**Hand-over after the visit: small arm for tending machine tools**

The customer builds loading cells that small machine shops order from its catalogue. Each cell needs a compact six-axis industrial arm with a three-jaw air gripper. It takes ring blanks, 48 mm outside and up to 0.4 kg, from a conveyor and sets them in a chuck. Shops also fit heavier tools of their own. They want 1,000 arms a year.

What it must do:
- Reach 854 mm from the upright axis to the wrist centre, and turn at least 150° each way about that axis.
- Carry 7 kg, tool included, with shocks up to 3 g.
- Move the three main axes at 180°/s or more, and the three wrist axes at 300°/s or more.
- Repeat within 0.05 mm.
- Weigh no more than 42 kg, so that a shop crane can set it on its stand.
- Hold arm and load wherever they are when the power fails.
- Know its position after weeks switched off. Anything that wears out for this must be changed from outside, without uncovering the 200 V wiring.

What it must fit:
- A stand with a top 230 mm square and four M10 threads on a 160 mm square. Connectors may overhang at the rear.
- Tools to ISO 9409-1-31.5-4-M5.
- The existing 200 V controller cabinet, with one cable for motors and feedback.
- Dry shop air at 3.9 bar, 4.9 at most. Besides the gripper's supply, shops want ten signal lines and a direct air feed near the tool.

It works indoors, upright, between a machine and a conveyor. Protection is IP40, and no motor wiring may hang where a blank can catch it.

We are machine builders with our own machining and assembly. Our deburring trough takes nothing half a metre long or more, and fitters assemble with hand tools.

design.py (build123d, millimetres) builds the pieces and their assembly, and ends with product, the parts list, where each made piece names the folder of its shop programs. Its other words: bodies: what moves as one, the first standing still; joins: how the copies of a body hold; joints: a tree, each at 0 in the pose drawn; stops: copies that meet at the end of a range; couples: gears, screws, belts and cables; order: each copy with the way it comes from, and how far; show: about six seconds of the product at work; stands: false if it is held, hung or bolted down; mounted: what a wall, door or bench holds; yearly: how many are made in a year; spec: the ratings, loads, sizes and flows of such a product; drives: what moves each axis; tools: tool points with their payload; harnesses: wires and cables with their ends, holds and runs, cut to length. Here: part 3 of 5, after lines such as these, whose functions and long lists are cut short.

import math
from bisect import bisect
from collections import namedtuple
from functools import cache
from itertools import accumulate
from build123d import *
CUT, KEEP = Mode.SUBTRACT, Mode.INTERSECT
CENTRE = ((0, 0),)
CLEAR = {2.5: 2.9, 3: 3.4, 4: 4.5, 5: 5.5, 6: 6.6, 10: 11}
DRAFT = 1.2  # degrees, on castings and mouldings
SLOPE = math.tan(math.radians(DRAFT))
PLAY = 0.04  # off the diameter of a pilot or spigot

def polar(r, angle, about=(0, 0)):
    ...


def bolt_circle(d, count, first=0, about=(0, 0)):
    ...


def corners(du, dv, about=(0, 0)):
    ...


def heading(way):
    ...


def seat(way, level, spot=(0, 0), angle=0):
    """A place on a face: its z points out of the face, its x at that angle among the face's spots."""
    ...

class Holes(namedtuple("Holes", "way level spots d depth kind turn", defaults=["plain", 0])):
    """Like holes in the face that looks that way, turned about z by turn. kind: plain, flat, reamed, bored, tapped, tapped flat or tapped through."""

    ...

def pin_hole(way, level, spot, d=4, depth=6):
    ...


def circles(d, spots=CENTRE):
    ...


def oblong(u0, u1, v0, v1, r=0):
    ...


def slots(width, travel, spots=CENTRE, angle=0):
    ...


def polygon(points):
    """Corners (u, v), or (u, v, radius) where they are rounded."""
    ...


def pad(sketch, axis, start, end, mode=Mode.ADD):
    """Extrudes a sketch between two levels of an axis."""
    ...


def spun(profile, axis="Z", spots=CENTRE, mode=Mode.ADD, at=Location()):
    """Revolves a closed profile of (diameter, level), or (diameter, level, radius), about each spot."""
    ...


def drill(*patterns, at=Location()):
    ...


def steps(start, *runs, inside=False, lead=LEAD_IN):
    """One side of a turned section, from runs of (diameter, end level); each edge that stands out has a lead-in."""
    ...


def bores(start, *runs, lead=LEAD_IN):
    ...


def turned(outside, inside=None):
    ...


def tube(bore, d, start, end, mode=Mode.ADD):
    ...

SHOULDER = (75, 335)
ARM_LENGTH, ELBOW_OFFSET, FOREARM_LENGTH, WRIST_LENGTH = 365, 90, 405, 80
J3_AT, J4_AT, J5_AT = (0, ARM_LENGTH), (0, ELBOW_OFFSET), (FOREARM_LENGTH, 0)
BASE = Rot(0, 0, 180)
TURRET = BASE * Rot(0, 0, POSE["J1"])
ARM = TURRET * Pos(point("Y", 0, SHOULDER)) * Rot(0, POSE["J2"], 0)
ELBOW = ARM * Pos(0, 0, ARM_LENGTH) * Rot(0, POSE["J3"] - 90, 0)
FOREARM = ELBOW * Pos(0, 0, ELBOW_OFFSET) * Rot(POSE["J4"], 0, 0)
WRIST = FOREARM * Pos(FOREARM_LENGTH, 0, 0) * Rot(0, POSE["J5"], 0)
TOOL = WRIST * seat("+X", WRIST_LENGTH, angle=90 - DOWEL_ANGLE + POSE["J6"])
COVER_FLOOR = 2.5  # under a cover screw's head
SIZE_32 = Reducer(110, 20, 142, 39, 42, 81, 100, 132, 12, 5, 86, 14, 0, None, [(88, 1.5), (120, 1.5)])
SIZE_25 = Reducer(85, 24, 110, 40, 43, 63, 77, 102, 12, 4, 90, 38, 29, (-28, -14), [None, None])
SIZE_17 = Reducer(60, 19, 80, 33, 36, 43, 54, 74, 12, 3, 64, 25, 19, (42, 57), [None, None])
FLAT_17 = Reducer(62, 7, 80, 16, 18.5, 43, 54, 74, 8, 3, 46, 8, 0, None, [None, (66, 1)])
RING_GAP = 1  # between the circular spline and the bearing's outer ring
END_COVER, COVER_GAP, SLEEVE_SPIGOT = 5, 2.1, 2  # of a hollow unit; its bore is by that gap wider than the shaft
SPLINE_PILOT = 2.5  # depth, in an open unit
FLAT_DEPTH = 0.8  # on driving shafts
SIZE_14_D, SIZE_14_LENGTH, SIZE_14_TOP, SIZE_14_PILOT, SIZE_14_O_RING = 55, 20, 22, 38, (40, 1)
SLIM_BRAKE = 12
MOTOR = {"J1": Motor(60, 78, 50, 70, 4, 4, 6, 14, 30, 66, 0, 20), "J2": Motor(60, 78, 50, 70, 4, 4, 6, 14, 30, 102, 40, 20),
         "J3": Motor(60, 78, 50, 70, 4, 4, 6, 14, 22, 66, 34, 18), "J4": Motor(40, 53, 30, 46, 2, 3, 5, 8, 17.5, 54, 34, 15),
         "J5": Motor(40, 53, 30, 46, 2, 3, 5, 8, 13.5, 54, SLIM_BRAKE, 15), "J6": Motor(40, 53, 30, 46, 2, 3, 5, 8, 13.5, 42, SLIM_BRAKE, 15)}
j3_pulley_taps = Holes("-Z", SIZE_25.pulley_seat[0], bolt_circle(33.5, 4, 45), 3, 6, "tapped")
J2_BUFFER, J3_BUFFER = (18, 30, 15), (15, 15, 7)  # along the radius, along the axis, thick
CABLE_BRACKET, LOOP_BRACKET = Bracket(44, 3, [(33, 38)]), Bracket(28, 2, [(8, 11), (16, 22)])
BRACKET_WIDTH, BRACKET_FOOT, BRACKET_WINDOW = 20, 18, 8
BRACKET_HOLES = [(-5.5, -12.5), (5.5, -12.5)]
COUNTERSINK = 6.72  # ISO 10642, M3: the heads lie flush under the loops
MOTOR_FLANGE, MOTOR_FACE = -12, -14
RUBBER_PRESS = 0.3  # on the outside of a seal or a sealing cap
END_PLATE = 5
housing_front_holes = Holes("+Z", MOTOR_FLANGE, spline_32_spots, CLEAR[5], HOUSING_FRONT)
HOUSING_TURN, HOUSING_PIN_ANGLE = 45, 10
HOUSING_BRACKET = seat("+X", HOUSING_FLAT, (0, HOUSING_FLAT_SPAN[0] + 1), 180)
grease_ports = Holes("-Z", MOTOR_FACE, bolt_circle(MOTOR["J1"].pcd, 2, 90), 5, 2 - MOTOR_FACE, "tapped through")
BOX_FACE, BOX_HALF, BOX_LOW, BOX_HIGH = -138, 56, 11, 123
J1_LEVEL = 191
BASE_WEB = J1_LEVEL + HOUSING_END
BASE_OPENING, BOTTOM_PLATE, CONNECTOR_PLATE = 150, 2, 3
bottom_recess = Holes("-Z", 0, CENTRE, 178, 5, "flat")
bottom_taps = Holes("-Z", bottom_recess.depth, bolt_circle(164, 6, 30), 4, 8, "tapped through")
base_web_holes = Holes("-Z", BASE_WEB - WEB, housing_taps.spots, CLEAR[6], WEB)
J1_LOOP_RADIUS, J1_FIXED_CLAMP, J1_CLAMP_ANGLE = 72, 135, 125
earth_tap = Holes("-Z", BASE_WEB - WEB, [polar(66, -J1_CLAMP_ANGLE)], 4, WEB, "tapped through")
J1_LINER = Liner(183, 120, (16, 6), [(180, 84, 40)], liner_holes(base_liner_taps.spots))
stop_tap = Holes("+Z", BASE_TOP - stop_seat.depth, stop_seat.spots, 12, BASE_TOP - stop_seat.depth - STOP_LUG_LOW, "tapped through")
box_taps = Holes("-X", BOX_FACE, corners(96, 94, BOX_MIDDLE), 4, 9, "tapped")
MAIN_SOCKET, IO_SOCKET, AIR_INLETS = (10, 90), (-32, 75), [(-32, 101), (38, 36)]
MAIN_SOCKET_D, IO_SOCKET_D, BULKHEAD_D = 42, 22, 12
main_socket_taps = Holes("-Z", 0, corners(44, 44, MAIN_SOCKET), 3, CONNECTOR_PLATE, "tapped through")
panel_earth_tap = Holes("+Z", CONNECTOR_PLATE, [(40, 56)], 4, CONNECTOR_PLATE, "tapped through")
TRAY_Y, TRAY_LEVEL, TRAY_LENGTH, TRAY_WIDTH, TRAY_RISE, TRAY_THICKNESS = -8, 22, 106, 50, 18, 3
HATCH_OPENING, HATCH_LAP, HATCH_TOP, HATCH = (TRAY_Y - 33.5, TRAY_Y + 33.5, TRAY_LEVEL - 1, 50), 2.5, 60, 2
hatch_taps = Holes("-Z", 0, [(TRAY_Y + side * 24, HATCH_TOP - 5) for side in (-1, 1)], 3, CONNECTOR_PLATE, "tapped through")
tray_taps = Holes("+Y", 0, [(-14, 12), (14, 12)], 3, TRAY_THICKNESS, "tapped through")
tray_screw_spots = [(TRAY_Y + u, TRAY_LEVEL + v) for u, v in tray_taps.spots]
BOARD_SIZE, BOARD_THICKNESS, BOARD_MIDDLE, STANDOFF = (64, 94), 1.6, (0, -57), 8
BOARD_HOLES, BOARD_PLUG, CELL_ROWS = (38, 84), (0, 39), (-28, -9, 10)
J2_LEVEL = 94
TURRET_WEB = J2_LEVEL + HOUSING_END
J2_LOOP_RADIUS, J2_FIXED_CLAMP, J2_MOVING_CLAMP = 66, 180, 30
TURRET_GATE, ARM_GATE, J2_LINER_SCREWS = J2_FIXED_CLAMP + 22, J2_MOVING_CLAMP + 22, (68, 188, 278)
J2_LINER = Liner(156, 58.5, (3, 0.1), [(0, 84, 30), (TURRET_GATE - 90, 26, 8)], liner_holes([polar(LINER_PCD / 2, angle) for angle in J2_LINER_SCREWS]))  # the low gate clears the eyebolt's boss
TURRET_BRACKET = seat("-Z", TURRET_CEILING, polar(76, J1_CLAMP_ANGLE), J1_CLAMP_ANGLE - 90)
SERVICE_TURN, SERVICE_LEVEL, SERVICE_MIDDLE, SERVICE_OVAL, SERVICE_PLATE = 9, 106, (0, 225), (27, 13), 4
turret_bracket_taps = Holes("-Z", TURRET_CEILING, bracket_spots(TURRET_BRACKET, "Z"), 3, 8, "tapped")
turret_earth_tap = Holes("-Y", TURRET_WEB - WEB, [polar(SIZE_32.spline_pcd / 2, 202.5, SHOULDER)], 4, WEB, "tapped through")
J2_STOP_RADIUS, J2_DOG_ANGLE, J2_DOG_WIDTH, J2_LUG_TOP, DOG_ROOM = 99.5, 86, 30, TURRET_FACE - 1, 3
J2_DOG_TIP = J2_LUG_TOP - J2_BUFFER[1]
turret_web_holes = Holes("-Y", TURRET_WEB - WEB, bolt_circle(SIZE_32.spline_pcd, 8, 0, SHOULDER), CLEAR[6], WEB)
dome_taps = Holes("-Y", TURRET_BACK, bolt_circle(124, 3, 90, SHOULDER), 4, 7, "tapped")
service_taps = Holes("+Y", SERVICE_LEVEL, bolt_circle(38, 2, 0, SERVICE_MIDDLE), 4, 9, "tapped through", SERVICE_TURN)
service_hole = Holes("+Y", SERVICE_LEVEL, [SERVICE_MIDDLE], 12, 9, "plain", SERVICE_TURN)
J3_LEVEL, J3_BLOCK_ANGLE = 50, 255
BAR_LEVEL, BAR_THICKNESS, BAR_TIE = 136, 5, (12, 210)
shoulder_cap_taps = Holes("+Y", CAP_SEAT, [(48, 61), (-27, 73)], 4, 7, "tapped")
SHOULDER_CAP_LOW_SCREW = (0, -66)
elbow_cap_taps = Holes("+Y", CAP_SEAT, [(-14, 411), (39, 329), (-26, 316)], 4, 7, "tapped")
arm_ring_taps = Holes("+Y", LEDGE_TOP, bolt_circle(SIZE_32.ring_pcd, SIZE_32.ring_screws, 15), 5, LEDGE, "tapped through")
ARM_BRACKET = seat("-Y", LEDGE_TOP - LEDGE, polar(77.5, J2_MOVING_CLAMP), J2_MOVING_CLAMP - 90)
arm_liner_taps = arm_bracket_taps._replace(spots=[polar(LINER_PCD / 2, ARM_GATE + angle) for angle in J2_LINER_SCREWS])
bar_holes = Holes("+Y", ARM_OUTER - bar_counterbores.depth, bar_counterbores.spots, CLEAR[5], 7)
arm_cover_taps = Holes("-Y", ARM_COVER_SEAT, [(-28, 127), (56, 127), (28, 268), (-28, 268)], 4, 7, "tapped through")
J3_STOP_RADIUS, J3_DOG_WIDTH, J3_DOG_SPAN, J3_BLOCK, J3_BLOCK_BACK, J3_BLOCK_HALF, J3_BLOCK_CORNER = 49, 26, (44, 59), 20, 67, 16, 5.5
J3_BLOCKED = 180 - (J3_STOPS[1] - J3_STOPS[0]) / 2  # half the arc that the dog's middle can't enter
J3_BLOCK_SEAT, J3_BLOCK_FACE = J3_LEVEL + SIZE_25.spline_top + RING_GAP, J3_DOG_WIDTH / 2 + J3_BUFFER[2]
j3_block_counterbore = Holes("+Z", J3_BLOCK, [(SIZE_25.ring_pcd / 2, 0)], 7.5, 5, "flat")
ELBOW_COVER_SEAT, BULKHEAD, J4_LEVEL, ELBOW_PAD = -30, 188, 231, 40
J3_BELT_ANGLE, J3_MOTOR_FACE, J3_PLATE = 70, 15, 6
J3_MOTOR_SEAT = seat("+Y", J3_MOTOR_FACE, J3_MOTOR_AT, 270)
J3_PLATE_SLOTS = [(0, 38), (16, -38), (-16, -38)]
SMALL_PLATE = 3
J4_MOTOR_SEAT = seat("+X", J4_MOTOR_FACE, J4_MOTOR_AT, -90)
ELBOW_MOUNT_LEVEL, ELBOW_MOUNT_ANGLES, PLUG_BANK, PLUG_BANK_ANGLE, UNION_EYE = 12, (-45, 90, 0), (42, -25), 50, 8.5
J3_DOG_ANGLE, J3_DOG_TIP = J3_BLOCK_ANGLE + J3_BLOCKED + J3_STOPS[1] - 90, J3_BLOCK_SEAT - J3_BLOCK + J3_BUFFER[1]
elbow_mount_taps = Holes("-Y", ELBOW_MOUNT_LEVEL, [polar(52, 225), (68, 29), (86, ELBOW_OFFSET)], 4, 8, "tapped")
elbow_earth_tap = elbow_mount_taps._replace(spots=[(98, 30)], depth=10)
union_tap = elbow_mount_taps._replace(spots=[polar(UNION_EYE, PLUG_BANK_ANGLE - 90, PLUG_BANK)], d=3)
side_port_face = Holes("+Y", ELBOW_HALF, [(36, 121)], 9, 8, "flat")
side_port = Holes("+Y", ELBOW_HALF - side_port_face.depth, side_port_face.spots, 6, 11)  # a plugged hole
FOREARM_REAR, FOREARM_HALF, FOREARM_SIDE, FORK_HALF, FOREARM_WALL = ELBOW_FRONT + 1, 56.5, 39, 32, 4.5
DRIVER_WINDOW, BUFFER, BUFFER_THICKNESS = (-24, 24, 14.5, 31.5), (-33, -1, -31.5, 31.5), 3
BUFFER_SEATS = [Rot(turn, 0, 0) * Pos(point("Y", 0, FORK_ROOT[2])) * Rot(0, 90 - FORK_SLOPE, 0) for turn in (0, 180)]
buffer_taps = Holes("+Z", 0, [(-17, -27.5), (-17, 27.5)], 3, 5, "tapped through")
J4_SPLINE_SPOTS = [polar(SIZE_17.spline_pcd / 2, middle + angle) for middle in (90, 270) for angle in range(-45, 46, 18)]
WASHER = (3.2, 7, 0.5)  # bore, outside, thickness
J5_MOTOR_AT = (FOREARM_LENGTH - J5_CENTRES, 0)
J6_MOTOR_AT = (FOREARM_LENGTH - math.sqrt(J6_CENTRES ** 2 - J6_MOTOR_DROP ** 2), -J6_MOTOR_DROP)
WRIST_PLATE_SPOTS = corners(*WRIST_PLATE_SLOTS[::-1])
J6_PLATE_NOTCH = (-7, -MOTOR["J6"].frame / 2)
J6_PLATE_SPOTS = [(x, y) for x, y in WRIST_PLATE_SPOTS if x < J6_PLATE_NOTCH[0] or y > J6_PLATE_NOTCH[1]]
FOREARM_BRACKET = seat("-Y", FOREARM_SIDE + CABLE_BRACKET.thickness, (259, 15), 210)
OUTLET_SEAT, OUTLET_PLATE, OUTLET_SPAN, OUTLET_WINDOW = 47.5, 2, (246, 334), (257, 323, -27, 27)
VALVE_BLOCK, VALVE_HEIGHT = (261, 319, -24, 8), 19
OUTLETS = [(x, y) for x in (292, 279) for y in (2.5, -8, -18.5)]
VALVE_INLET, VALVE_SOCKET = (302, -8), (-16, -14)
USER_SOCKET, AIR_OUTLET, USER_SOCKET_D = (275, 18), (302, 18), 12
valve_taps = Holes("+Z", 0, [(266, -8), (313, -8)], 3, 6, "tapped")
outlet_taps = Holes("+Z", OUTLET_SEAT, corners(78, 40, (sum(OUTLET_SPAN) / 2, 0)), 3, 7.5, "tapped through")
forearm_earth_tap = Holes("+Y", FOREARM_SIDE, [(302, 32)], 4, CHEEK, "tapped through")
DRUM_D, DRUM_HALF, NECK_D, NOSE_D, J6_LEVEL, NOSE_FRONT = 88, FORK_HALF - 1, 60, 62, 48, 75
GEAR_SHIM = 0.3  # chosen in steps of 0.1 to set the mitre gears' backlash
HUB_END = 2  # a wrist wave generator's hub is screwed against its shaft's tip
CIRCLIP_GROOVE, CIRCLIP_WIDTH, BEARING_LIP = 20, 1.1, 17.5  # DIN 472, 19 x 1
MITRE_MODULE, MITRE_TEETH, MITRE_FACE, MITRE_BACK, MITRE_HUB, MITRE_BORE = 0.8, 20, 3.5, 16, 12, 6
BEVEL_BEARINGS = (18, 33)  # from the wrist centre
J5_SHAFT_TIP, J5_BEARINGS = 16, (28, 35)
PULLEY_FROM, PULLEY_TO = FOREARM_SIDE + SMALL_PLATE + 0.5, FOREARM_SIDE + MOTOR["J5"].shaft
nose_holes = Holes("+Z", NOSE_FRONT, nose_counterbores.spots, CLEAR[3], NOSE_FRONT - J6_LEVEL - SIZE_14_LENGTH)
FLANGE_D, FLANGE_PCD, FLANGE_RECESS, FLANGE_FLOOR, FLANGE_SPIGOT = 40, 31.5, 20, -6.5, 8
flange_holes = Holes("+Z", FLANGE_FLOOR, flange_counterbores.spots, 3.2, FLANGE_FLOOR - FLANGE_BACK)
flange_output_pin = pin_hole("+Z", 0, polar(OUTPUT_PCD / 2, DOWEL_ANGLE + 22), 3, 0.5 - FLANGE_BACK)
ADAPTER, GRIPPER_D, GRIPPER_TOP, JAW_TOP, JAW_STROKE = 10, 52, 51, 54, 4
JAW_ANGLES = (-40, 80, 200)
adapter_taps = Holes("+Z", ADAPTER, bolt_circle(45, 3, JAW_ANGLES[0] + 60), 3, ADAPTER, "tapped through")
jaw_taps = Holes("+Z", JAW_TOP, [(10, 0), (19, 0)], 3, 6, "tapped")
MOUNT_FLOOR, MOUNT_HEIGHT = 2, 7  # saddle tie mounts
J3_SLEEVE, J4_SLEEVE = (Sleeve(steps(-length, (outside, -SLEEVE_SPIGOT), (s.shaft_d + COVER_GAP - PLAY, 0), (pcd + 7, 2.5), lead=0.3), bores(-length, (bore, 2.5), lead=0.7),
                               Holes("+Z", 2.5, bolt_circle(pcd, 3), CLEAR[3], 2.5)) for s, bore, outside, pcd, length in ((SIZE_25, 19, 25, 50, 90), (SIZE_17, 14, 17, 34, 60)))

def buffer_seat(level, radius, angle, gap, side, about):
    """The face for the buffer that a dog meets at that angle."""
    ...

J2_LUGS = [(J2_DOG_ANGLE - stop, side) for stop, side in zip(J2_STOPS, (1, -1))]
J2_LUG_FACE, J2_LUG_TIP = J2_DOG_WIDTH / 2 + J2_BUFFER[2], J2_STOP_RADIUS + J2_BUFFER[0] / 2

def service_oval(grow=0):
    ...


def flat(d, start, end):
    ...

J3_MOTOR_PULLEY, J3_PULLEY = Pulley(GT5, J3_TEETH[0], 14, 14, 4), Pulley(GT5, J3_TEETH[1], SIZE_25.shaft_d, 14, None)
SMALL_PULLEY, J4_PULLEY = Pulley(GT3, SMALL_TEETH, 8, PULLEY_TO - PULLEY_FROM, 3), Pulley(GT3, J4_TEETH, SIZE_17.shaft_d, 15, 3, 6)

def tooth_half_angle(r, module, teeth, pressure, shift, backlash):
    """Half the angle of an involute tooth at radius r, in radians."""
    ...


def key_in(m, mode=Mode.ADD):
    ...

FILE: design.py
def make_belt(driver, follower, centres):
    """From the driver at the origin to the follower on +x; its teeth aren't drawn"""
    lean = math.degrees(math.acos((driver.tip_d - follower.tip_d) / 2 / centres))
    with BuildPart() as p:
        with BuildSketch():
            for back, mode in ((driver.belt.back, Mode.ADD), (0, CUT)):
                a, b = driver.tip_d / 2 + back, follower.tip_d / 2 + back
                with BuildLine():
                    near = ThreePointArc(polar(a, lean), (-a, 0), polar(a, -lean))
                    far = ThreePointArc(polar(b, -lean, (centres, 0)), (centres + b, 0), polar(b, lean, (centres, 0)))
                    Line(near @ 1, far @ 0)
                    Line(far @ 1, near @ 0)
                make_face(mode=mode)
        extrude(amount=driver.belt.width / 2, both=True)
    return p.part


# ---------------------------------------------------------------- sheet pieces: a blank for the laser, then drilled and tapped holes
def blank(outline, *openings):
    with BuildSketch(mode=Mode.PRIVATE) as s:
        add(outline)
        for opening in openings:
            add(opening, mode=CUT)
    return s.sketch


def plate(sketch, thickness, *patterns):
    with BuildPart() as p:
        extrude(sketch, amount=thickness, dir=heading("+Z"))
        if patterns:
            drill(*patterns)
    return p.part


def bottom_plate_blank():
    return blank(circles(bottom_recess.d - 1), circles(CLEAR[4], bottom_taps.spots))


def make_bottom_plate():
    return plate(bottom_plate_blank(), BOTTOM_PLATE)


def connector_plate_blank():
    return blank(oblong(1 - BOX_HALF, BOX_HALF - 1, BOX_LOW + 2, BOX_HIGH - 2, 6), circles(CLEAR[4], box_taps.spots), circles(MAIN_SOCKET_D + 0.5, [MAIN_SOCKET]),
                 circles(IO_SOCKET_D + 0.4, [IO_SOCKET]), circles(BULKHEAD_D + 0.4, AIR_INLETS), oblong(*HATCH_OPENING, 2))


def make_connector_plate():
    return plate(connector_plate_blank(), CONNECTOR_PLATE, main_socket_taps, hatch_taps, panel_earth_tap)


def battery_hatch_blank():
    right, left, low, _ = HATCH_OPENING
    return blank(oblong(right - HATCH_LAP, left + HATCH_LAP, low - HATCH_LAP, HATCH_TOP, 4), circles(CLEAR[3], hatch_taps.spots + tray_screw_spots))


def make_battery_hatch():
    return plate(battery_hatch_blank(), HATCH)


breather_tap = Holes("+Z", SERVICE_PLATE, CENTRE, 5, SERVICE_PLATE, "tapped through")


def service_plate_blank():
    return blank(service_oval(), circles(CLEAR[4], [(x, z - SERVICE_MIDDLE[1]) for x, z in service_taps.spots]))


def make_service_plate():
    return plate(service_plate_blank(), SERVICE_PLATE, breather_tap)


end_plate_tap = Holes("+Z", END_PLATE, [(0, -SHOULDER_CAP_LOW_SCREW[1])], 4, END_PLATE, "tapped through")


def end_plate_blank():
    return blank(circles(SIZE_32.ring_d - 0.5))


end_plate_holes = Holes("+Z", END_PLATE, arm_ring_taps.spots, CLEAR[5], END_PLATE)
end_plate_port = Holes("+Z", END_PLATE, CENTRE, 13, END_PLATE, "reamed")  # the wave generator's screw is undone through it, to change the motor


def make_end_plate():
    return plate(end_plate_blank(), END_PLATE, end_plate_holes, end_plate_tap, end_plate_port)


def motor_taps(motor, thickness):
    return Holes("+Z", thickness, bolt_circle(motor.pcd, motor.screws, 45), motor.screw, thickness, "tapped through")


def j3_motor_plate_blank():
    outline = polygon([(-31, -46, 8), (31, -46, 8), (31, 31, 6), (10, 46, 6), (-10, 46, 6), (-31, 31, 6)])
    return blank(outline, circles(MOTOR["J3"].pilot_d + 0.3), slots(CLEAR[4], 3, J3_PLATE_SLOTS, 90 - J3_BELT_ANGLE))


def make_j3_motor_plate():
    return plate(j3_motor_plate_blank(), J3_PLATE, motor_taps(MOTOR["J3"], J3_PLATE))


def wrist_buffer_blank():
    return blank(oblong(*BUFFER, 2), circles(buffer_taps.d + 0.2, buffer_taps.spots))


def make_wrist_buffer():
    return plate(wrist_buffer_blank(), BUFFER_THICKNESS)


WRIST_PLATE_HALF = [half + rim for half, rim in zip(max(WRIST_PLATE_SPOTS), (5, 6))]


def wrist_motor_plate_blank():
    across, along = WRIST_PLATE_HALF
    return blank(oblong(-across, across, -along, along, 4), circles(MOTOR["J5"].pilot_d + 0.3), slots(CLEAR[3], 2, WRIST_PLATE_SPOTS, 90))


def make_wrist_motor_plate():
    return plate(wrist_motor_plate_blank(), SMALL_PLATE, motor_taps(MOTOR["J5"], SMALL_PLATE))


def j6_motor_plate_blank():
    (across, along), (x, y) = WRIST_PLATE_HALF, J6_PLATE_NOTCH
    outline = polygon([(-across, -along, 4), (x, -along, 4), (x, y, 2), (across, y, 4), (across, along, 4), (-across, along, 4)])
    return blank(outline, circles(MOTOR["J6"].pilot_d + 0.3), slots(CLEAR[3], 2, J6_PLATE_SPOTS, 90))


def make_j6_motor_plate():
    return plate(j6_motor_plate_blank(), SMALL_PLATE, motor_taps(MOTOR["J6"], SMALL_PLATE))

def outlet_plate_blank():
    (x0, y0), (x1, y1) = min(OUTLETS), max(OUTLETS)
    return blank(oblong(OUTLET_SPAN[0] + 0.5, OUTLET_SPAN[1] - 0.5, -32, 32, 4), oblong(x0 - 5, x1 + 5, y0 - 5, y1 + 5, 4.9), circles(CLEAR[3], outlet_taps.spots + valve_taps.spots),
                 circles(USER_SOCKET_D + 0.4, [USER_SOCKET]), circles(BULKHEAD_D + 0.4, [AIR_OUTLET]))


def make_outlet_plate():
    return plate(outlet_plate_blank(), OUTLET_PLATE)


bar_taps = Holes("+Z", BAR_THICKNESS, bar_holes.spots, 5, BAR_THICKNESS, "tapped through")
bar_earth_tap = bar_taps._replace(spots=[(46, bar_holes.spots[0][1])], d=4)


def harness_bar_blank():
    ((front, z), (rear, _)), (x, tie) = bar_holes.spots, BAR_TIE
    tongue = [(x - 4, z - 7, 1), (x - 4, tie - 5, 1), (x - 8, tie - 5, 1), (x - 8, tie - 10, 1), (x + 8, tie - 10, 1), (x + 8, tie - 5, 1), (x + 4, tie - 5, 1), (x + 4, z - 7, 1)]
    return blank(polygon([(rear - 6, z - 7, 3), *tongue, (front + 6, z - 7, 3), (front + 6, z + 7, 3), (rear - 6, z + 7, 3)]))


def make_harness_bar():
    return plate(harness_bar_blank(), BAR_THICKNESS, bar_taps, bar_earth_tap)


def bent_angle(width, foot, rise, t):
    """A foot toward -y and an upright, bent on an inside radius of one thickness."""
    pad(polygon([(-foot, 0), (0, 0, 2 * t), (0, rise), (-t, rise), (-t, t, t), (-foot, t)]), "X", -width / 2, width / 2)


def bracket_holes(size):
    return Holes("-Z", 0, BRACKET_HOLES, CLEAR[3], size.thickness)


def bracket_window(low, high):
    return oblong(-BRACKET_WINDOW / 2, BRACKET_WINDOW / 2, low, high, 1)


def make_cable_bracket(size):
    with BuildPart() as p:
        bent_angle(BRACKET_WIDTH, BRACKET_FOOT, size.rise, size.thickness)
        drill(bracket_holes(size))
        for window in size.windows:
            pad(bracket_window(*window), "Y", 0, -size.thickness, CUT)
    return p.part


standoff_holes = Holes("+Z", TRAY_THICKNESS, corners(*BOARD_HOLES, BOARD_MIDDLE), 4.2, TRAY_THICKNESS, "reamed")


def make_battery_tray():
    with BuildPart() as p:
        bent_angle(TRAY_WIDTH, TRAY_LENGTH, TRAY_RISE, TRAY_THICKNESS)
        drill(tray_taps, standoff_holes)
    return p.part


def make_backup_board():
    with BuildPart() as p:
        with BuildSketch():
            RectangleRounded(*BOARD_SIZE, 3)
            with GridLocations(*BOARD_HOLES, 2, 2):
                Circle(1.6, mode=CUT)
            with Locations(*[(23.25 * side, row - 6 * side) for row in CELL_ROWS for side in (1, -1)]):  # the cell holders' pegs
                Circle(1.3, mode=CUT)
        extrude(amount=BOARD_THICKNESS)
    return p.part


# ---------------------------------------------------------------- bought: strain wave reducers with crossed roller bearings
def o_ring_groove(size, level, way):
    bore, cord = size
    tube(bore, bore + 2.8 * cord, level, level + way * 0.8 * cord, CUT)


def spline_taps(s):
    return Holes("-Z", 0, J4_SPLINE_SPOTS if s is SIZE_17 else bolt_circle(s.spline_pcd, 8, 22.5), s.screw, min(2.5 * s.screw, s.spline_top), "tapped through")


def ring_holes(s):
    return Holes("+Z", s.top, bolt_circle(s.ring_pcd, s.ring_screws), CLEAR[s.screw], s.top - s.spline_top)


def spline_pin(s):
    return pin_hole("-Z", 0, polar(s.spline_pcd / 2, 0), min(s.screw, 4))


def ring_pin(s):
    return ring_holes(s)._replace(spots=[polar(s.ring_pcd / 2, 180 / s.ring_screws)], d=min(s.screw, 4))


def raceway(s, play):
    middle, roller = s.ring_top - 0.4 * (s.ring_top - s.spline_top), s.screw - 1
    return [(s.spline_d + play, middle - roller), (s.spline_d + 2 * roller + play, middle), (s.spline_d + play, middle + roller)]


def seal_room(s):
    return s.spline_d, s.spline_d + 2 * (s.screw - 1), s.spline_top + RING_GAP, s.spline_top + s.screw


def make_circular_spline(s, *more_holes):
    with BuildPart() as p:
        inside = bores(0, (s.shaft_d + COVER_GAP, END_COVER) if s.hollow else (s.pilot_d, SPLINE_PILOT), (s.flex_d + 0.2, s.spline_top), lead=0)
        turned(steps(0, (s.spline_d - PLAY, s.spline_top)), inside)
        drill(spline_taps(s), *more_holes)
        if s is not FLAT_17:
            drill(spline_pin(s))
        if s.o_rings[0]:
            o_ring_groove(s.o_rings[0], 0, 1)
    return p.part


def make_roller_inner_ring(s):
    with BuildPart() as p:
        turned([(s.spline_d, s.spline_top), *raceway(s, 0), (s.spline_d, s.ring_top - 0.5)], bores(s.spline_top, (s.flex_d + 4, s.ring_top - 0.5)))
    return p.part


def make_roller_outer_ring(s):
    low = s.spline_top + RING_GAP
    with BuildPart() as p:
        turned(steps(low, (s.ring_d - PLAY, s.ring_top), lead=0.2), [(s.spline_d + 0.1, low), *raceway(s, 0.1), (s.spline_d + 0.1, s.ring_top)])
        tube(*seal_room(s), CUT)
        drill(ring_holes(s), ring_pin(s))
    return p.part


def make_flexspline(s, *more_holes):
    cup, mouth = s.flex_d - 1.2, END_COVER + 1 if s.hollow else 3
    with BuildPart() as p:
        spun([(cup, mouth), (s.flex_d, mouth), (s.flex_d, s.ring_top), (s.ring_d - PLAY, s.ring_top), (s.ring_d - PLAY, s.top), (s.spline_d, s.top), (s.spline_d, s.ring_top + 0.6), (cup, s.ring_top + 0.6)])
        if s.hollow:
            turned(steps(s.top - 1, (s.pilot_d - PLAY, s.top + END_COVER)), bores(s.top - 1, (s.shaft_d + COVER_GAP, s.top + END_COVER)))
        else:
            o_ring_groove(s.o_rings[1], s.top, -1)
        drill(ring_holes(s), ring_pin(s), *more_holes)
    return p.part


def flatted_bore(d, start, end):
    with BuildSketch(Plane.XY.offset(start), mode=Mode.PRIVATE) as s:
        Circle(d / 2)
        with Locations((d - FLAT_DEPTH, 0)):
            Rectangle(d, d, mode=CUT)
    extrude(s.sketch, amount=end - start, mode=CUT)


J1_SHAFT_TIP = MOTOR_FACE + MOTOR["J1"].shaft


def make_wave_generator(s):
    cam = s.flex_d - 1.3
    with BuildPart() as p:
        if s.hollow:
            (low, high), short = s.pulley_seat, SLEEVE_SPIGOT + 1
            runs = [(s.shaft_d + 2, END_COVER + 1), (cam, s.spline_top - 3)]
            outside = steps(low, (s.shaft_d, high), *runs, (s.shaft_d + 2, s.top + END_COVER - short)) if low < 0 else steps(short, *runs, (s.shaft_d + 2, low), (s.shaft_d, high))
            turned(outside, bores(outside[0][1], (s.hollow, outside[-1][1])))
            drill(j3_pulley_taps) if s is SIZE_25 else flat(s.shaft_d, low, high)
        elif s is SIZE_32:
            turned(steps(4, (cam, J1_SHAFT_TIP), (26, J1_SHAFT_TIP + 3)), bores(4, (CLEAR[5], J1_SHAFT_TIP + 3), lead=0))
            flatted_bore(s.shaft_d, 4, J1_SHAFT_TIP)
        else:
            tip = FORK_HALF - J5_SHAFT_TIP
            turned(steps(3, (cam, 10), (16, tip + HUB_END)), bores(3, (CLEAR[3], tip + HUB_END), lead=0))
            tube(0, 29, 3, 7.5, CUT)
            flatted_bore(s.shaft_d, 7, tip)
    return p.part


j6_output_taps = Holes("+Z", SIZE_14_TOP, flange_holes.spots, 3, 6, "tapped")


def make_j6_reducer_housing():
    with BuildPart() as p:
        turned(steps(-2, (SIZE_14_PILOT - PLAY, 0), (SIZE_14_D, SIZE_14_LENGTH)), [(35.2, -2), (35.2, 12), (40.1, 14.5), (35.2, 17), (35.2, SIZE_14_LENGTH)])
        o_ring_groove(SIZE_14_O_RING, 0, 1)
        drill(Holes("+Z", SIZE_14_LENGTH, nose_holes.spots, CLEAR[3], SIZE_14_LENGTH))
    return p.part


def make_j6_flexspline():
    with BuildPart() as p:
        spun([(34, -1), (35, -1), (35, 10), (35.1, 10), (35.1, 12), (40, 14.5), (35.1, 17), (35.1, SIZE_14_TOP), (FLANGE_SPIGOT, SIZE_14_TOP), (FLANGE_SPIGOT, SIZE_14_TOP - 3), (0, SIZE_14_TOP - 3), (0, 10), (34, 10)])
        drill(j6_output_taps, flange_output_pin._replace(level=SIZE_14_TOP, depth=4))
    return p.part


def make_j6_wave_generator():
    start, tip = PULLEY_FROM + 0.5 - J6_LEVEL, PULLEY_TO - J6_LEVEL
    with BuildPart() as p:
        turned(steps(start, (14, -1), (33.9, 5), (14, tip + HUB_END)), bores(start, (CLEAR[3], tip + HUB_END), lead=0))
        flatted_bore(8, start, tip)
    return p.part


LIP_PRESS = 0.9  # on the diameter


def make_lip_seal(bore, d, start, end):
    lip = (d - bore) / 4
    with BuildPart() as p:
        spun([(bore, start), (d, start), (d, end), (d - lip, end), (d - lip, (2 * start + end) / 3), (bore + lip, (2 * start + end) / 3), (bore + lip, end - 0.3), (bore - LIP_PRESS, end - 0.3), (bore - LIP_PRESS, end - 1)])
    return p.part


def make_sealing_cap():
    with BuildPart() as p:
        turned(steps(END_PLATE - 4.5, (end_plate_port.d + RUBBER_PRESS, END_PLATE)))
        tube(0, end_plate_port.d - 2.5, 0, END_PLATE - 1.2, CUT)
    return p.part


def make_o_ring(size):
    bore, cord = size
    with BuildPart() as p:
        Torus((bore + cord) / 2, cord / 2)
    return p.part


# ---------------------------------------------------------------- bought: AC servo motors, z from the flange's face
SOCKET_DEPTH, GH_7, MICRO_FIT_4, MICRO_FIT_6 = 6, (10.5, 4.7), (7.4, 7.4), (10.4, 7.4)


def power_on_brake(m):
    """A slim brake has no room for a socket: its motor has both in the encoder's cap."""
    return m.brake > SLIM_BRAKE


def motor_sockets(m):
    """Mouths of the power and the encoder socket: at the side of J2 and J4, on J3 toward the load, on J5 flush with two sides; else in the rear end."""
    rear = -(m.body + m.brake + m.encoder)
    if m is MOTOR["J3"]:
        return seat("+Z", rear + m.encoder + 10, (m.frame / 2 + 4.5, -7), 90), seat("+Z", rear + 10, (m.frame / 2 + 3, 8), 90)
    if m is MOTOR["J5"]:
        return seat("-Y", -m.frame / 2, (9, rear + 8.5), 90), seat("+X", m.frame / 2, (0, rear + m.encoder / 2))
    if m is MOTOR["J6"]:
        return seat("-Z", rear - 2, (8, 0), 90), seat("-Z", rear - 2, (8, 13), 90)
    if power_on_brake(m):
        return seat("+X", m.frame / 2 + SOCKET_DEPTH + 1, (0, -m.body - m.brake / 2)), seat("+X", m.frame / 2 + 1, (0, rear + m.encoder / 2))
    return seat("-Z", rear - 2, (8, -5), 90), seat("-Z", rear - 2, (8, 8), 90)


def socket_at(mouth, wide, high):
    with Locations(mouth):
        Box(wide + 2, high + 2, SOCKET_DEPTH + 2, align=(Align.CENTER, Align.CENTER, Align.MAX))
        Box(wide, high, SOCKET_DEPTH, align=(Align.CENTER, Align.CENTER, Align.MAX), mode=CUT)


def motor_section(m, relieved=True):
    with BuildSketch(mode=Mode.PRIVATE) as s:
        Rectangle(m.frame, m.frame)
        Circle(m.corner_d / 2, mode=KEEP)
        if relieved:
            with PolarLocations(m.pcd / 2 + 5, 4, 45):
                SlotCenterToCenter(10, 2 * m.screw + 0.6, mode=CUT)
    return s.sketch


def make_stator(m):
    with BuildPart() as p:
        pad(motor_section(m, False), "Z", 0, -m.flange)
        pad(motor_section(m), "Z", -m.flange, -m.body)
        turned(steps(-1, (m.pilot_d - PLAY, 2.5)))
        spun([(0, 3), (m.shaft_d + 0.1, 3), (m.shaft_d + 0.1, -10), (m.frame / 2 + 1, -10), (m.frame / 2 + 1, 8 - m.body), (m.shaft_d + 0.1, 8 - m.body), (m.shaft_d + 0.1, -m.body), (0, -m.body)], mode=CUT)
        drill(Holes("+Z", 0, motor_taps(m, 0).spots, CLEAR[m.screw], m.flange))
    return p.part


rotor_tap = Holes("+Z", MOTOR["J1"].shaft, CENTRE, 5, 11, "tapped")


def make_rotor(m):
    """With its magnets, brake disc and code disc."""
    tail = -(m.body + m.brake + 4)
    with BuildPart() as p:
        disc = [(m.shaft_d, -m.body - 8), (m.frame - 20, -m.body - 5)] if m.brake else []
        turned(steps(tail, (m.frame / 2, tail + 1.5), *disc, (m.shaft_d, 8.1 - m.body), (m.frame / 2, -10.1), (m.shaft_d, m.shaft), lead=0.3))
        key_in(m, CUT) if m is MOTOR["J3"] else flat(m.shaft_d, 4 - MOTOR_FACE if m.shaft == rotor_tap.level else 3, m.shaft)
        if m.shaft == rotor_tap.level:
            drill(rotor_tap)
    return p.part


def make_brake(m):
    with BuildPart() as p:
        pad(motor_section(m), "Z", -m.body, -m.body - m.brake)
        spun([(0, -m.body), (m.frame - 18, -m.body), (m.frame - 18, -m.body - 8.2), (m.shaft_d + 1, -m.body - 8.2), (m.shaft_d + 1, -m.body - m.brake), (0, -m.body - m.brake)], mode=CUT)
        if power_on_brake(m):
            socket_at(motor_sockets(m)[0], *MICRO_FIT_6)
    return p.part


def make_encoder(m):
    front, (power, data) = -m.body - m.brake, motor_sockets(m)
    with BuildPart() as p:
        pad(motor_section(m), "Z", front, front - m.encoder)
        tube(0, m.frame / 2 + 2, front, front - 5, CUT)
        socket_at(data, *GH_7)
        if not power_on_brake(m):
            socket_at(power, *(MICRO_FIT_6 if m.brake else MICRO_FIT_4))
    return p.part


# ---------------------------------------------------------------- bought: gears, bearings and fasteners
mitre_tap = Holes("+X", MITRE_HUB / 2, [(0, MITRE_BACK - 3.2)], 3, 4, "tapped through")


def make_mitre_gear():  # the apex of its pitch cone is the origin
    cone, half = MITRE_MODULE * MITRE_TEETH / math.sqrt(2), math.sqrt(0.5)
    inner = 1 - MITRE_FACE / cone

    def on_back_cone(height, scale):
        return (cone + height) * half * scale, (cone - height) * half * scale

    def section(scale):
        flank = [(*on_back_cone(h, scale), scale * (cone + h) * tooth_half_angle(cone + h, MITRE_MODULE, MITRE_TEETH / half, 20, 0, 0.08)) for h in (k * MITRE_MODULE for k in (-1.5, -0.5, 0, 0.5, 1))]
        return Face(Wire.make_polygon([(r, w, z) for r, z, w in flank] + [(r, -w, z) for r, z, w in flank[::-1]]))

    (toe_r, toe_z), (heel_r, heel_z) = (on_back_cone(-1.25 * MITRE_MODULE, s) for s in (inner - 0.01, 1.01))
    with BuildPart() as p:
        spun([(0, 7.2), (2 * toe_r - 2, 7.2), (2 * toe_r, toe_z), (2 * heel_r, heel_z), (MITRE_HUB, heel_z + heel_r - MITRE_HUB / 2), (MITRE_HUB, MITRE_BACK), (0, MITRE_BACK)])
        flatted_bore(MITRE_BORE, 7, MITRE_BACK)
        tooth = loft([section(inner), section(1)], ruled=True, mode=Mode.PRIVATE)
        with PolarLocations(0, MITRE_TEETH):
            add(tooth)
        drill(mitre_tap)
    return p.part


def make_gear_shim():
    with BuildPart() as p:
        tube(MITRE_BORE, MITRE_HUB, MITRE_BACK, MITRE_BACK + GEAR_SHIM)
    return p.part


def make_inner_ring(size):
    with BuildPart() as p:
        tube(size[0], size[3], 0, size[2])
    return p.part


def make_outer_ring(size):
    with BuildPart() as p:
        turned(steps(0, (size[1], size[2]), lead=0.3), bores(0, (size[3] + 0.5, size[2]), lead=0))
    return p.part


def make_circlip():
    with BuildPart() as p:
        tube(16, CIRCLIP_GROOVE, 0, 1)
        pad(oblong(0, CIRCLIP_GROOVE, -2.5, 2.5), "Z", 0, 1, CUT)
    return p.part


def hexagon(across_flats):
    with BuildSketch(mode=Mode.PRIVATE) as s:
        RegularPolygon(across_flats / 2, 6, major_radius=False)
    return s.sketch


HEADS = {"ISO4762": {3: (5.5, 3, 2.5), 4: (7, 4, 3), 5: (8.5, 5, 4), 6: (10, 6, 5), 12: (18, 12, 10)}, "ISO7380": {3: (5.7, 1.65, 2), 4: (7.6, 2.2, 2.5)},
         "ISO4026": {3: (3, 0, 1.5), 4: (4, 0, 2), 5: (5, 0, 2.5)}, "ISO10642": {3: (COUNTERSINK, 0, 2)}}  # across, high, key


@cache
def make_screw(name):
    standard, size = name.split(" M")
    d, length = map(int, size.split("x"))
    across, high, key = HEADS[standard][d]
    head = {"ISO4762": [(d, 0), (across, 0), (across, 0.9 * high), (0.9 * across, high)], "ISO7380": [(d, 0), (across, 0), (across, 0.2 * high), (0.8 * across, 0.7 * high), (1.25 * key, high)],
            "ISO4026": [(d, 0)], "ISO10642": [(d, (d - across) / 2), (across, 0)]}[standard]
    with BuildPart() as p:
        turned([(0.76 * d, -length), (d, 0.12 * d - length), *head])
        pad(hexagon(key), "Z", high, high - 0.6 * key, CUT)
    return p.part


def make_panel_nut(d):
    with BuildPart() as p:
        pad(blank(hexagon(d + 2 if d < 20 else d + 4), circles(d)), "Z", 0, 3)
    return p.part


def make_washer():
    with BuildPart() as p:
        tube(*WASHER[:2], 0, WASHER[2])
    return p.part


def make_standoff():
    with BuildPart() as p:
        tube(3, standoff_holes.d, 0, STANDOFF)
    return p.part


@cache
def make_dowel(d, length):
    with BuildPart() as p:
        turned(steps(0, (d, length)))
    return p.part


DIAMOND_LAND, DIAMOND_PRESS = 0.2, 0.02  # the land in diameters; the shank is p6, and s6 on a pin of 3


@cache
def make_diamond_pin(d, length):
    """Its head bears on two lands at y, and is relieved along x."""
    land = DIAMOND_LAND * d / 2
    with BuildPart() as p:
        turned(steps(0, (d + DIAMOND_PRESS, length / 2), (d - PLAY, length)))
        for side in (1, -1):
            pad(polygon([(side * x, side * y) for x, y in ((land, -d / 2), (d, -d / 2), (d, d / 2), (land, d / 2), (0.35 * d, 0))]), "Z", length / 2, length, CUT)
    return p.part


EARTH_WASHER = 0.5


def make_earth_washer():
    with BuildPart() as p:
        tube(4.3, 8, 0, EARTH_WASHER)
        pad(circles(1, bolt_circle(7.6, 11)), "Z", 0, EARTH_WASHER, CUT)
    return p.part


def make_port_plug():
    stem, rib = side_port.d - 0.4, side_port.d + 0.7
    with BuildPart() as p:
        turned(steps(-8, (stem, -6.5), (rib, -5), (stem, -3.5), (rib, -2), (stem, 0), (side_port_face.d - 0.4, 1.5), lead=0.3))
    return p.part


def make_tie_mount():
    with BuildPart() as p:
        pad(oblong(-8, 8, -5.5, 5.5, 2), "Z", 0, MOUNT_HEIGHT)
        pad(oblong(-2.6, 2.6, MOUNT_HEIGHT - 2.7, MOUNT_HEIGHT - 1.2), "Y", -6, 6, CUT)
        spun([(0, 0), (CLEAR[4], 0), (CLEAR[4], MOUNT_FLOOR), (8, MOUNT_FLOOR), (8, MOUNT_HEIGHT), (0, MOUNT_HEIGHT)], mode=CUT)
    return p.part


# ---------------------------------------------------------------- bought: sockets, air parts and the gripper; z from the panel's outer face
MAIN_BARREL, MAIN_REAR, PLUG_END, IO_REAR, USER_REAR, BULKHEAD_REAR = 20, -14, 112, -14, -10, -14
BOOT_NECK, BOOT_END = 14, MAIN_REAR - 26
LOW_ELBOW, TALL_ELBOW, DEEP_ELBOW, FITTING_REACH = 5.5, 11, 24, 13
STRAP_EYE, STRAP_EYE_D = (-NOSE_D / 2 - 4.7, NOSE_FRONT - 4), 7


def make_main_socket():
    with BuildPart() as p:
        pad(blank(oblong(-27, 27, -27, 27, 4), circles(CLEAR[3], corners(44, 44))), "Z", 0, 3)
        turned(steps(MAIN_REAR, (MAIN_SOCKET_D, 1), (44, MAIN_BARREL)))
        tube(0, 38, MAIN_BARREL - 10, MAIN_BARREL, CUT)
    return p.part


def make_socket_boot():
    """As shrunk onto the main socket's rear and its wires."""
    inside = [(MAIN_SOCKET_D + 0.1, MAIN_REAR + 8), (MAIN_SOCKET_D + 0.1, MAIN_REAR - 8), (BOOT_NECK, BOOT_END + 6), (BOOT_NECK, BOOT_END)]
    with BuildPart() as p:
        spun(inside + [(d + 3, z - drop) for (d, z), drop in zip(inside, (0, 1, 1, 0))][::-1])
    return p.part


def make_main_plug():
    with BuildPart() as p:
        turned([*steps(7, (54, 36), (47, 42), (50, 62), lead=1), (42, 62), (40, 76), (30, 80), (21, PLUG_END)])
        tube(0, 44, 7, MAIN_BARREL, CUT)
        pad(circles(5, bolt_circle(57, 14)), "Z", 10, 33, CUT)
    return p.part


def make_panel_socket(d, rear, front, collar_d, collar_level):
    with BuildPart() as p:
        turned(steps(rear, (d, collar_level), (collar_d, collar_level + 2.5), (d, front)))
        tube(0, d - 3, 3, front, CUT)
    return p.part


def make_air_bulkhead():
    with BuildPart() as p:
        turned(steps(BULKHEAD_REAR, (BULKHEAD_D, 7), (10, 9)))
        pad(hexagon(14), "Z", 0, 4)
        tube(0, 4, BULKHEAD_REAR, 9, CUT)
    return p.part


UNION_D, UNION_LENGTH = 10, 26


def make_hose_union():
    """Along x, with its eye on the z axis."""
    with BuildPart() as p:
        pad(slots(7, UNION_EYE, [(0, UNION_EYE / 2)], 90), "Z", 0, UNION_D)
        pad(circles(UNION_D - 0.4, [(UNION_EYE, UNION_D / 2)]), "X", -UNION_LENGTH / 2, UNION_LENGTH / 2)
        drill(Holes("+X", UNION_LENGTH / 2, [(UNION_EYE, UNION_D / 2)], 4, UNION_LENGTH), Holes("+Z", UNION_D, CENTRE, CLEAR[3], UNION_D))
    return p.part


def elbow_arm(start, height):
    spun([(0, 0), (8, 0), (8, FITTING_REACH - 2), (9.4, FITTING_REACH - 2), (9.4, FITTING_REACH), (0, FITTING_REACH)], "X", [(0, height)])
    tube(0, 2.6, start, height + 2, CUT)
    pad(circles(2.4, [(0, height)]), "X", 0, FITTING_REACH, CUT)


def make_air_elbow(height):
    with BuildPart() as p:
        turned(steps(-3.5, (5, 0), (8.6, height + 5)))
        elbow_arm(-3.5, height)
    return p.part


def make_elbow_bulkhead():
    """z from the plate's inner face, inward."""
    with BuildPart() as p:
        turned(steps(-11, (10, -9), (BULKHEAD_D, 0), (10, DEEP_ELBOW + 5)))
        pad(hexagon(14), "Z", 0, 4)
        elbow_arm(-11, DEEP_ELBOW)
    return p.part


def make_hose_strap():
    """A cable tie with two loops: one round the wrist's nose, one round the hoses."""
    with BuildPart() as p:
        tube(NOSE_D, NOSE_D + 1.8, STRAP_EYE[1] - 2.4, STRAP_EYE[1] + 2.4)
        pad(circles(STRAP_EYE_D + 1.8, [STRAP_EYE]), "X", -2.4, 2.4)
        pad(circles(STRAP_EYE_D, [STRAP_EYE]), "X", -2.4, 2.4, CUT)
    return p.part


def make_air_plug():
    with BuildPart() as p:
        turned(steps(-3.5, (5, 0), (8, 10), (9.4, 18)))
    return p.part


outlet_ports = Holes("+Z", 0, OUTLETS, 5, 5, "tapped")
valve_inlet = Holes("-Z", -VALVE_HEIGHT, [VALVE_INLET], 5, 5, "tapped")
VALVE_REAR = VALVE_BLOCK[0] + 12
VALVE_PLUG = seat("-X", VALVE_REAR - 1, VALVE_SOCKET)  # it passes the window with the plate


def make_valve_manifold():
    x0, x1, y0, y1 = VALVE_BLOCK
    with BuildPart() as p:
        pad(oblong(x0, x1, y0, y1, 2), "Z", 0, -9)
        for y in {y for _, y in OUTLETS}:
            pad(oblong(VALVE_REAR, x1 - 1, y - 4.8, y + 4.8, 1), "Z", -9, -VALVE_HEIGHT)
        socket_at(VALVE_PLUG, *GH_7)
        drill(outlet_ports, valve_taps, valve_inlet)
    return p.part


gripper_ports = Holes("+X", GRIPPER_D / 2 - 0.5, [(0, 21), (0, 37)], 5, 5, "tapped")
gripper_counterbores = Holes("+Z", GRIPPER_TOP, adapter_taps.spots, 5.8, 18, "flat")
JAW_LOW, JAW_PEG = GRIPPER_TOP - 6, (12, 16)


def jaw_section(play, top):
    half = [(5 + play, JAW_LOW - play), (5 + play, JAW_LOW + 3 + play), (4 + play, JAW_LOW + 3 + play), (4 + play, top)]
    return polygon(half + [(-u, v) for u, v in half[::-1]])


def make_gripper_body():
    with BuildPart() as p:
        turned(steps(ADAPTER, (GRIPPER_D, GRIPPER_TOP)))
        tube(0, 17, ADAPTER, ADAPTER + 2.5, CUT)
        pad(oblong(gripper_ports.level, GRIPPER_D, -20, 20), "Z", ADAPTER, GRIPPER_TOP, CUT)
        with BuildPart(mode=Mode.PRIVATE) as guide:
            pad(jaw_section(0.03, GRIPPER_TOP), "X", 0, GRIPPER_D)
            pad(oblong(JAW_PEG[0] - JAW_STROKE / 2, JAW_PEG[1] + JAW_STROKE / 2, -2.2, 2.2), "Z", JAW_LOW - 3.2, JAW_LOW)
        for angle in JAW_ANGLES:
            add(guide.part, rotation=(0, 0, angle), mode=CUT)
        drill(gripper_counterbores, gripper_ports)
        drill(gripper_counterbores._replace(d=CLEAR[3], depth=GRIPPER_TOP - ADAPTER))
    return p.part


def make_gripper_jaw():
    with BuildPart() as p:
        pad(jaw_section(0, JAW_TOP), "X", 5.5, 24)
        pad(oblong(*JAW_PEG, -2, 2), "Z", JAW_LOW - 3, JAW_LOW)
        drill(jaw_taps)
    return p.part


# ---------------------------------------------------------------- where the drives and plates sit
J1_DRIVE = BASE * seat("+Z", J1_LEVEL, angle=J1_FIXED_CLAMP - HOUSING_TURN)
J1_RING = TURRET * seat("+Z", J1_LEVEL, angle=15)
J2_DRIVE = TURRET * seat("+Y", J2_LEVEL, SHOULDER, J2_FIXED_CLAMP + HOUSING_TURN)
HOUSINGS = [drive * Rot(0, 0, HOUSING_TURN) for drive in (J1_DRIVE, J2_DRIVE)]
J2_END = ARM * seat("+Y", J2_LEVEL + SIZE_32.top)
J2_RING = ARM * seat("+Y", J2_LEVEL, angle=15)
J3_DRIVE = ELBOW * seat("+Y", J3_LEVEL, angle=45)
J3_RING = ARM * seat("+Y", J3_LEVEL, J3_AT, J3_BLOCK_ANGLE)
J4_DRIVE = ELBOW * seat("-X", J4_LEVEL, J4_AT, 180)
J4_RING = J4_DRIVE * Rot(0, 0, 15)
J4_OUTPUT = FOREARM * seat("-X", J4_LEVEL)
J5_DRIVE = FOREARM * seat("-Y", FORK_HALF, J5_AT, 22.5)
J5_RING = WRIST * seat("-Y", FORK_HALF, angle=22.5)
J5_CAP = FOREARM * seat("+Y", 0, J5_AT)
J5_SHAFT = FOREARM * seat("+Y", 0, J5_AT, 22.5)
TRUNNION = WRIST * seat("-Y", 0)
TRUNNION_CAP = FOREARM * seat("-Y", 0, J5_AT, 8)
CROSS_SHAFT = TRUNNION * Rot(0, 0, 4.5 * 360 / MITRE_TEETH)
J6_SHAFT = WRIST * seat("+X", 0, angle=90)
J6_DRIVE = J6_SHAFT * Pos(0, 0, J6_LEVEL)
J6_OUTPUT = TOOL * Pos(0, 0, J6_LEVEL - WRIST_LENGTH)
MOTOR_AT = {"J1": J1_DRIVE * Pos(0, 0, MOTOR_FACE) * Rot(0, 0, 90), "J2": J2_DRIVE * Pos(0, 0, MOTOR_FACE), "J3": ELBOW * J3_MOTOR_SEAT, "J4": ELBOW * J4_MOTOR_SEAT,
            "J5": FOREARM * seat("+Y", FOREARM_SIDE, J5_MOTOR_AT, 90), "J6": FOREARM * seat("-Y", -FOREARM_SIDE, J6_MOTOR_AT, 90)}
MOTOR_PULLEY_AT = {axis: MOTOR_AT[axis] * Pos(0, 0, J3_PLATE + 1 if axis == "J3" else MOTOR[axis].shaft - SMALL_PULLEY.width) for axis in ("J3", "J4", "J5", "J6")}
PULLEY_AT = {"J3": J3_DRIVE * Pos(0, 0, SIZE_25.pulley_seat[0]), "J4": J4_DRIVE * Pos(0, 0, SIZE_17.pulley_seat[0]), "J5": J5_SHAFT * Pos(0, 0, PULLEY_FROM), "J6": CROSS_SHAFT * Pos(0, 0, PULLEY_FROM)}
J3_SLEEVE_AT = J3_RING * Pos(0, 0, SIZE_25.top + END_COVER)
J4_SLEEVE_AT = J4_OUTPUT * Rot(180, 0, 0)
j3_sleeve_taps = Holes("+Z", SIZE_25.top + END_COVER, J3_SLEEVE.holes.spots, 3, END_COVER, "tapped through")
j4_sleeve_taps = Holes("-Z", 0, J4_SLEEVE.holes.spots, 3, END_COVER, "tapped through")
PANEL = BASE * seat("+X", BOX_FACE - CONNECTOR_PLATE)
TRAY = BASE * Pos(BOX_FACE - CONNECTOR_PLATE, TRAY_Y, TRAY_LEVEL) * Rot(0, 0, 90)
BOARD = TRAY * Pos(*BOARD_MIDDLE, STANDOFF) * Rot(0, 0, 180)
SERVICE = TURRET * service_hole.seats()[0]
BREATHER = SERVICE * Pos(0, 0, SERVICE_PLATE) * Rot(0, 0, 8)

HARNESS_BAR = ARM * seat("-Y", BAR_LEVEL)
EARTHS = {body: frame * tap.seats()[0] for body, frame, tap in (("base", BASE, earth_tap), ("upper arm", HARNESS_BAR, bar_earth_tap), ("turret", TURRET, turret_earth_tap),
                                                                ("elbow", ELBOW, elbow_earth_tap), ("forearm", FOREARM, forearm_earth_tap), ("panel", PANEL, panel_earth_tap))}
J3_STOP_BLOCK = ARM * seat("-Y", J3_BLOCK_SEAT, J3_AT, J3_BLOCK_ANGLE)
J2_BUFFERS = [TURRET * buffer_seat(J2_DOG_TIP + J2_BUFFER[1] / 2, J2_STOP_RADIUS, angle, J2_LUG_FACE + SLOPE * J2_BUFFER[1] / 2, side, SHOULDER) * Rot(side * DRAFT, 0, 0) for angle, side in J2_LUGS]
J3_BUFFERS = [ARM * buffer_seat(J3_DOG_TIP - J3_BUFFER[1] / 2, J3_STOP_RADIUS, J3_BLOCK_ANGLE - side * J3_BLOCKED, J3_BLOCK_FACE, side, J3_AT) for side in (1, -1)]
BUFFERS = [FOREARM * place for place in BUFFER_SEATS]
UNIONS = [ELBOW * seat("-Y", ELBOW_MOUNT_LEVEL - k * UNION_D, union_tap.spots[0], PLUG_BANK_ANGLE) for k in (0, 1)]
OUTLET = FOREARM * Pos(0, 0, OUTLET_SEAT)
AIR_THROUGH = OUTLET * seat("-Z", 0, AIR_OUTLET, 220)
VALVE_ELBOW = OUTLET * seat("-Z", -VALVE_HEIGHT, VALVE_INLET, 190)
BRACKETS = [TURRET * TURRET_BRACKET, FOREARM * FOREARM_BRACKET]
LOOP_BRACKETS = [*(housing * HOUSING_BRACKET for housing in HOUSINGS), ARM * ARM_BRACKET]
J1_LINER_AT = BASE * Pos(0, 0, BASE_WEB)
J2_LINERS = [TURRET * seat("+Y", TURRET_WEB, SHOULDER, TURRET_GATE), ARM * seat("-Y", arm_liner_taps.level, angle=ARM_GATE)]
MOUNTS = [ELBOW * seat("-Y", ELBOW_MOUNT_LEVEL, spot, angle) for spot, angle in zip(elbow_mount_taps.spots, ELBOW_MOUNT_ANGLES)]
BEARINGS_698 = [shaft * Pos(0, 0, z) for shaft, levels in ((J5_SHAFT, J5_BEARINGS), (CROSS_SHAFT, BEVEL_BEARINGS), (J6_SHAFT, BEVEL_BEARINGS)) for z in levels]
JAWS = [TOOL * Rot(0, 0, angle) for angle in JAW_ANGLES]
AIR_ELBOWS = [OUTLET * Pos(*spot) for spot in OUTLETS[:2]] + [TOOL * seat("+X", gripper_ports.level, spot, angle) for spot, angle in zip(gripper_ports.spots, (-10, -25))]


def on_panel(spot, inside=False):
    return PANEL * (seat("+Z", CONNECTOR_PLATE, spot) if inside else seat("-Z", 0, spot))


def in_groove(size, level, way):
    return Pos(0, 0, level + way * 0.4 * size[1])


def belt_place(axis):
    pulley = MOTOR_PULLEY_AT[axis]
    toward = (pulley.inverse() * PULLEY_AT[axis]).position
    return pulley * Pos(0, 0, (J3_MOTOR_PULLEY if axis == "J3" else SMALL_PULLEY).width / 2) * Rot(0, 0, math.degrees(math.atan2(toward.Y, toward.X)))


# ---------------------------------------------------------------- screws: what they hold, size, body and seats
def seats(frame, holes, grip=0):
    return [frame * s for s in holes.seats(grip)]


def from_behind(frame, holes, grip=0):
    """Seats on the far side of through holes."""
    return [s * Rot(180, 0, 0) for s in seats(frame, holes, -holes.depth - grip)]


def motor_seats(axis):
    return from_behind(MOTOR_AT[axis], motor_taps(MOTOR[axis], 0), MOTOR[axis].flange)


def on_flat(frame, bore, level, length):
    return [frame * seat("+X", bore / 2 - FLAT_DEPTH + length, (0, level))]


def pulley_screw(frame, size, length):
    return on_flat(frame, size.bore, size.screw_hole.spots[0][1], length)


# Cap screws are of class 12.9. Screws that clamp metal go in with thread locker, which also seals the grease plugs; earth screws go in dry.
# No locker comes near plastics or rubber: the screws there have a nylon patch, and take 0.35 N m (M4) or 0.15 (M3), which is 15 MPa under the head.
SCREWS = {
    "J1 motor": ("ISO4762 M4x12", "base", motor_seats("J1")),
    "J2 motor": ("ISO4762 M4x12", "turret", motor_seats("J2")),
    "J1 grease": ("ISO4026 M5x6", "base", seats(J1_DRIVE, grease_ports)),
    "J2 grease": ("ISO4026 M5x6", "turret", seats(J2_DRIVE, grease_ports)),
    "J1 wave generator": ("ISO4762 M5x12", "J1 rotor", seats(MOTOR_AT["J1"], rotor_tap, 3)),
    "J2 wave generator": ("ISO4762 M5x12", "J2 rotor", seats(MOTOR_AT["J2"], rotor_tap, 3)),
    "J1 spline": ("ISO4762 M5x30", "base", from_behind(J1_DRIVE, housing_front_holes)),
    "J2 spline": ("ISO4762 M5x30", "turret", from_behind(J2_DRIVE, housing_front_holes)),
    "J1 ring": ("ISO4762 M5x30", "turret", from_behind(J1_RING, ring_holes(SIZE_32), -RING_GAP)),
    "J2 ring": ("ISO4762 M5x35", "upper arm", seats(J2_END, end_plate_holes)),
    "J1 housing": ("ISO4762 M6x20", "base", seats(BASE, base_web_holes)),
    "J2 housing": ("ISO4762 M6x20", "turret", seats(TURRET, turret_web_holes)),
    "J1 stop": ("ISO4762 M12x20", "base", seats(BASE, stop_tap)),
    **{f"{body} earth": ("ISO7380 M4x8" if body in ("base", "turret", "elbow") else "ISO7380 M4x6", "base" if body == "panel" else body, [place * Pos(0, 0, EARTH_WASHER)]) for body, place in EARTHS.items()},
    "bottom plate": ("ISO7380 M4x8", "base", seats(BASE, bottom_taps, BOTTOM_PLATE)),
    "connector plate": ("ISO4762 M4x10", "base", seats(BASE, box_taps, CONNECTOR_PLATE)),
    "main socket": ("ISO4762 M3x6", "base", seats(PANEL, main_socket_taps, 3)),
    "tray": ("ISO7380 M3x6", "base", seats(TRAY, tray_taps, HATCH)),
    "hatch": ("ISO4762 M3x6", "base", seats(PANEL, hatch_taps, HATCH)),
    "board": ("ISO4762 M3x6", "base", [BOARD * Pos(*spot, BOARD_THICKNESS) for spot in corners(*BOARD_HOLES)]),
    **{f"tie mount {k}": ("ISO7380 M4x8", "elbow", [mount * Pos(0, 0, MOUNT_FLOOR)]) for k, mount in enumerate(MOUNTS, 1)},
    **{f"loop bracket {k}": (f"ISO7380 M3x{length}", body, from_behind(LOOP_BRACKETS[k - 1], bracket_holes(LOOP_BRACKET))) for k, body, length in ((1, "base", 6), (2, "turret", 6), (3, "upper arm", 8))},
    "base liner": ("ISO10642 M3x8", "base", seats(J1_LINER_AT, J1_LINER.holes)),
    **{f"{body} liner": ("ISO10642 M3x8", body, seats(place, J2_LINER.holes)) for body, place in zip(("turret", "upper arm"), J2_LINERS)},
    "turret bracket": ("ISO4762 M3x8", "turret", seats(TURRET, turret_bracket_taps, CABLE_BRACKET.thickness)),
    "service plate": ("ISO7380 M4x12", "turret", seats(TURRET, service_taps, SERVICE_PLATE)),
    "turret cover": ("ISO7380 M4x8", "turret", seats(TURRET, dome_taps, COVER_FLOOR)),
    "harness bar": ("ISO4762 M5x12", "upper arm", seats(ARM, bar_holes)),
    "shoulder cap": ("ISO7380 M4x8", "upper arm", seats(ARM, shoulder_cap_taps, COVER_FLOOR)),
    "shoulder cap foot": ("ISO7380 M4x12", "upper arm", seats(ARM, shoulder_cap_taps._replace(spots=[SHOULDER_CAP_LOW_SCREW]), COVER_FLOOR)),
    "elbow cap": ("ISO7380 M4x8", "upper arm", seats(ARM, elbow_cap_taps, COVER_FLOOR)),
    "arm cover": ("ISO7380 M4x8", "upper arm", seats(ARM, arm_cover_taps, COVER_FLOOR)),
    "J3 ring": ("ISO4762 M4x25", "upper arm", from_behind(J3_RING, ring_holes(SIZE_25), -RING_GAP)[1:]),
    "J3 stop block": ("ISO4762 M4x40", "upper arm", seats(J3_STOP_BLOCK, j3_block_counterbore, -j3_block_counterbore.depth)),
    "J3 sleeve": ("ISO7380 M3x6", "upper arm", seats(J3_SLEEVE_AT, J3_SLEEVE.holes)),
    "J3 spline": ("ISO4762 M4x16", "elbow", seats(J3_DRIVE, spline_taps(SIZE_25), J3_LEVEL - ELBOW_PAD)),
    "J3 motor": ("ISO4762 M4x12", "elbow", motor_seats("J3")),
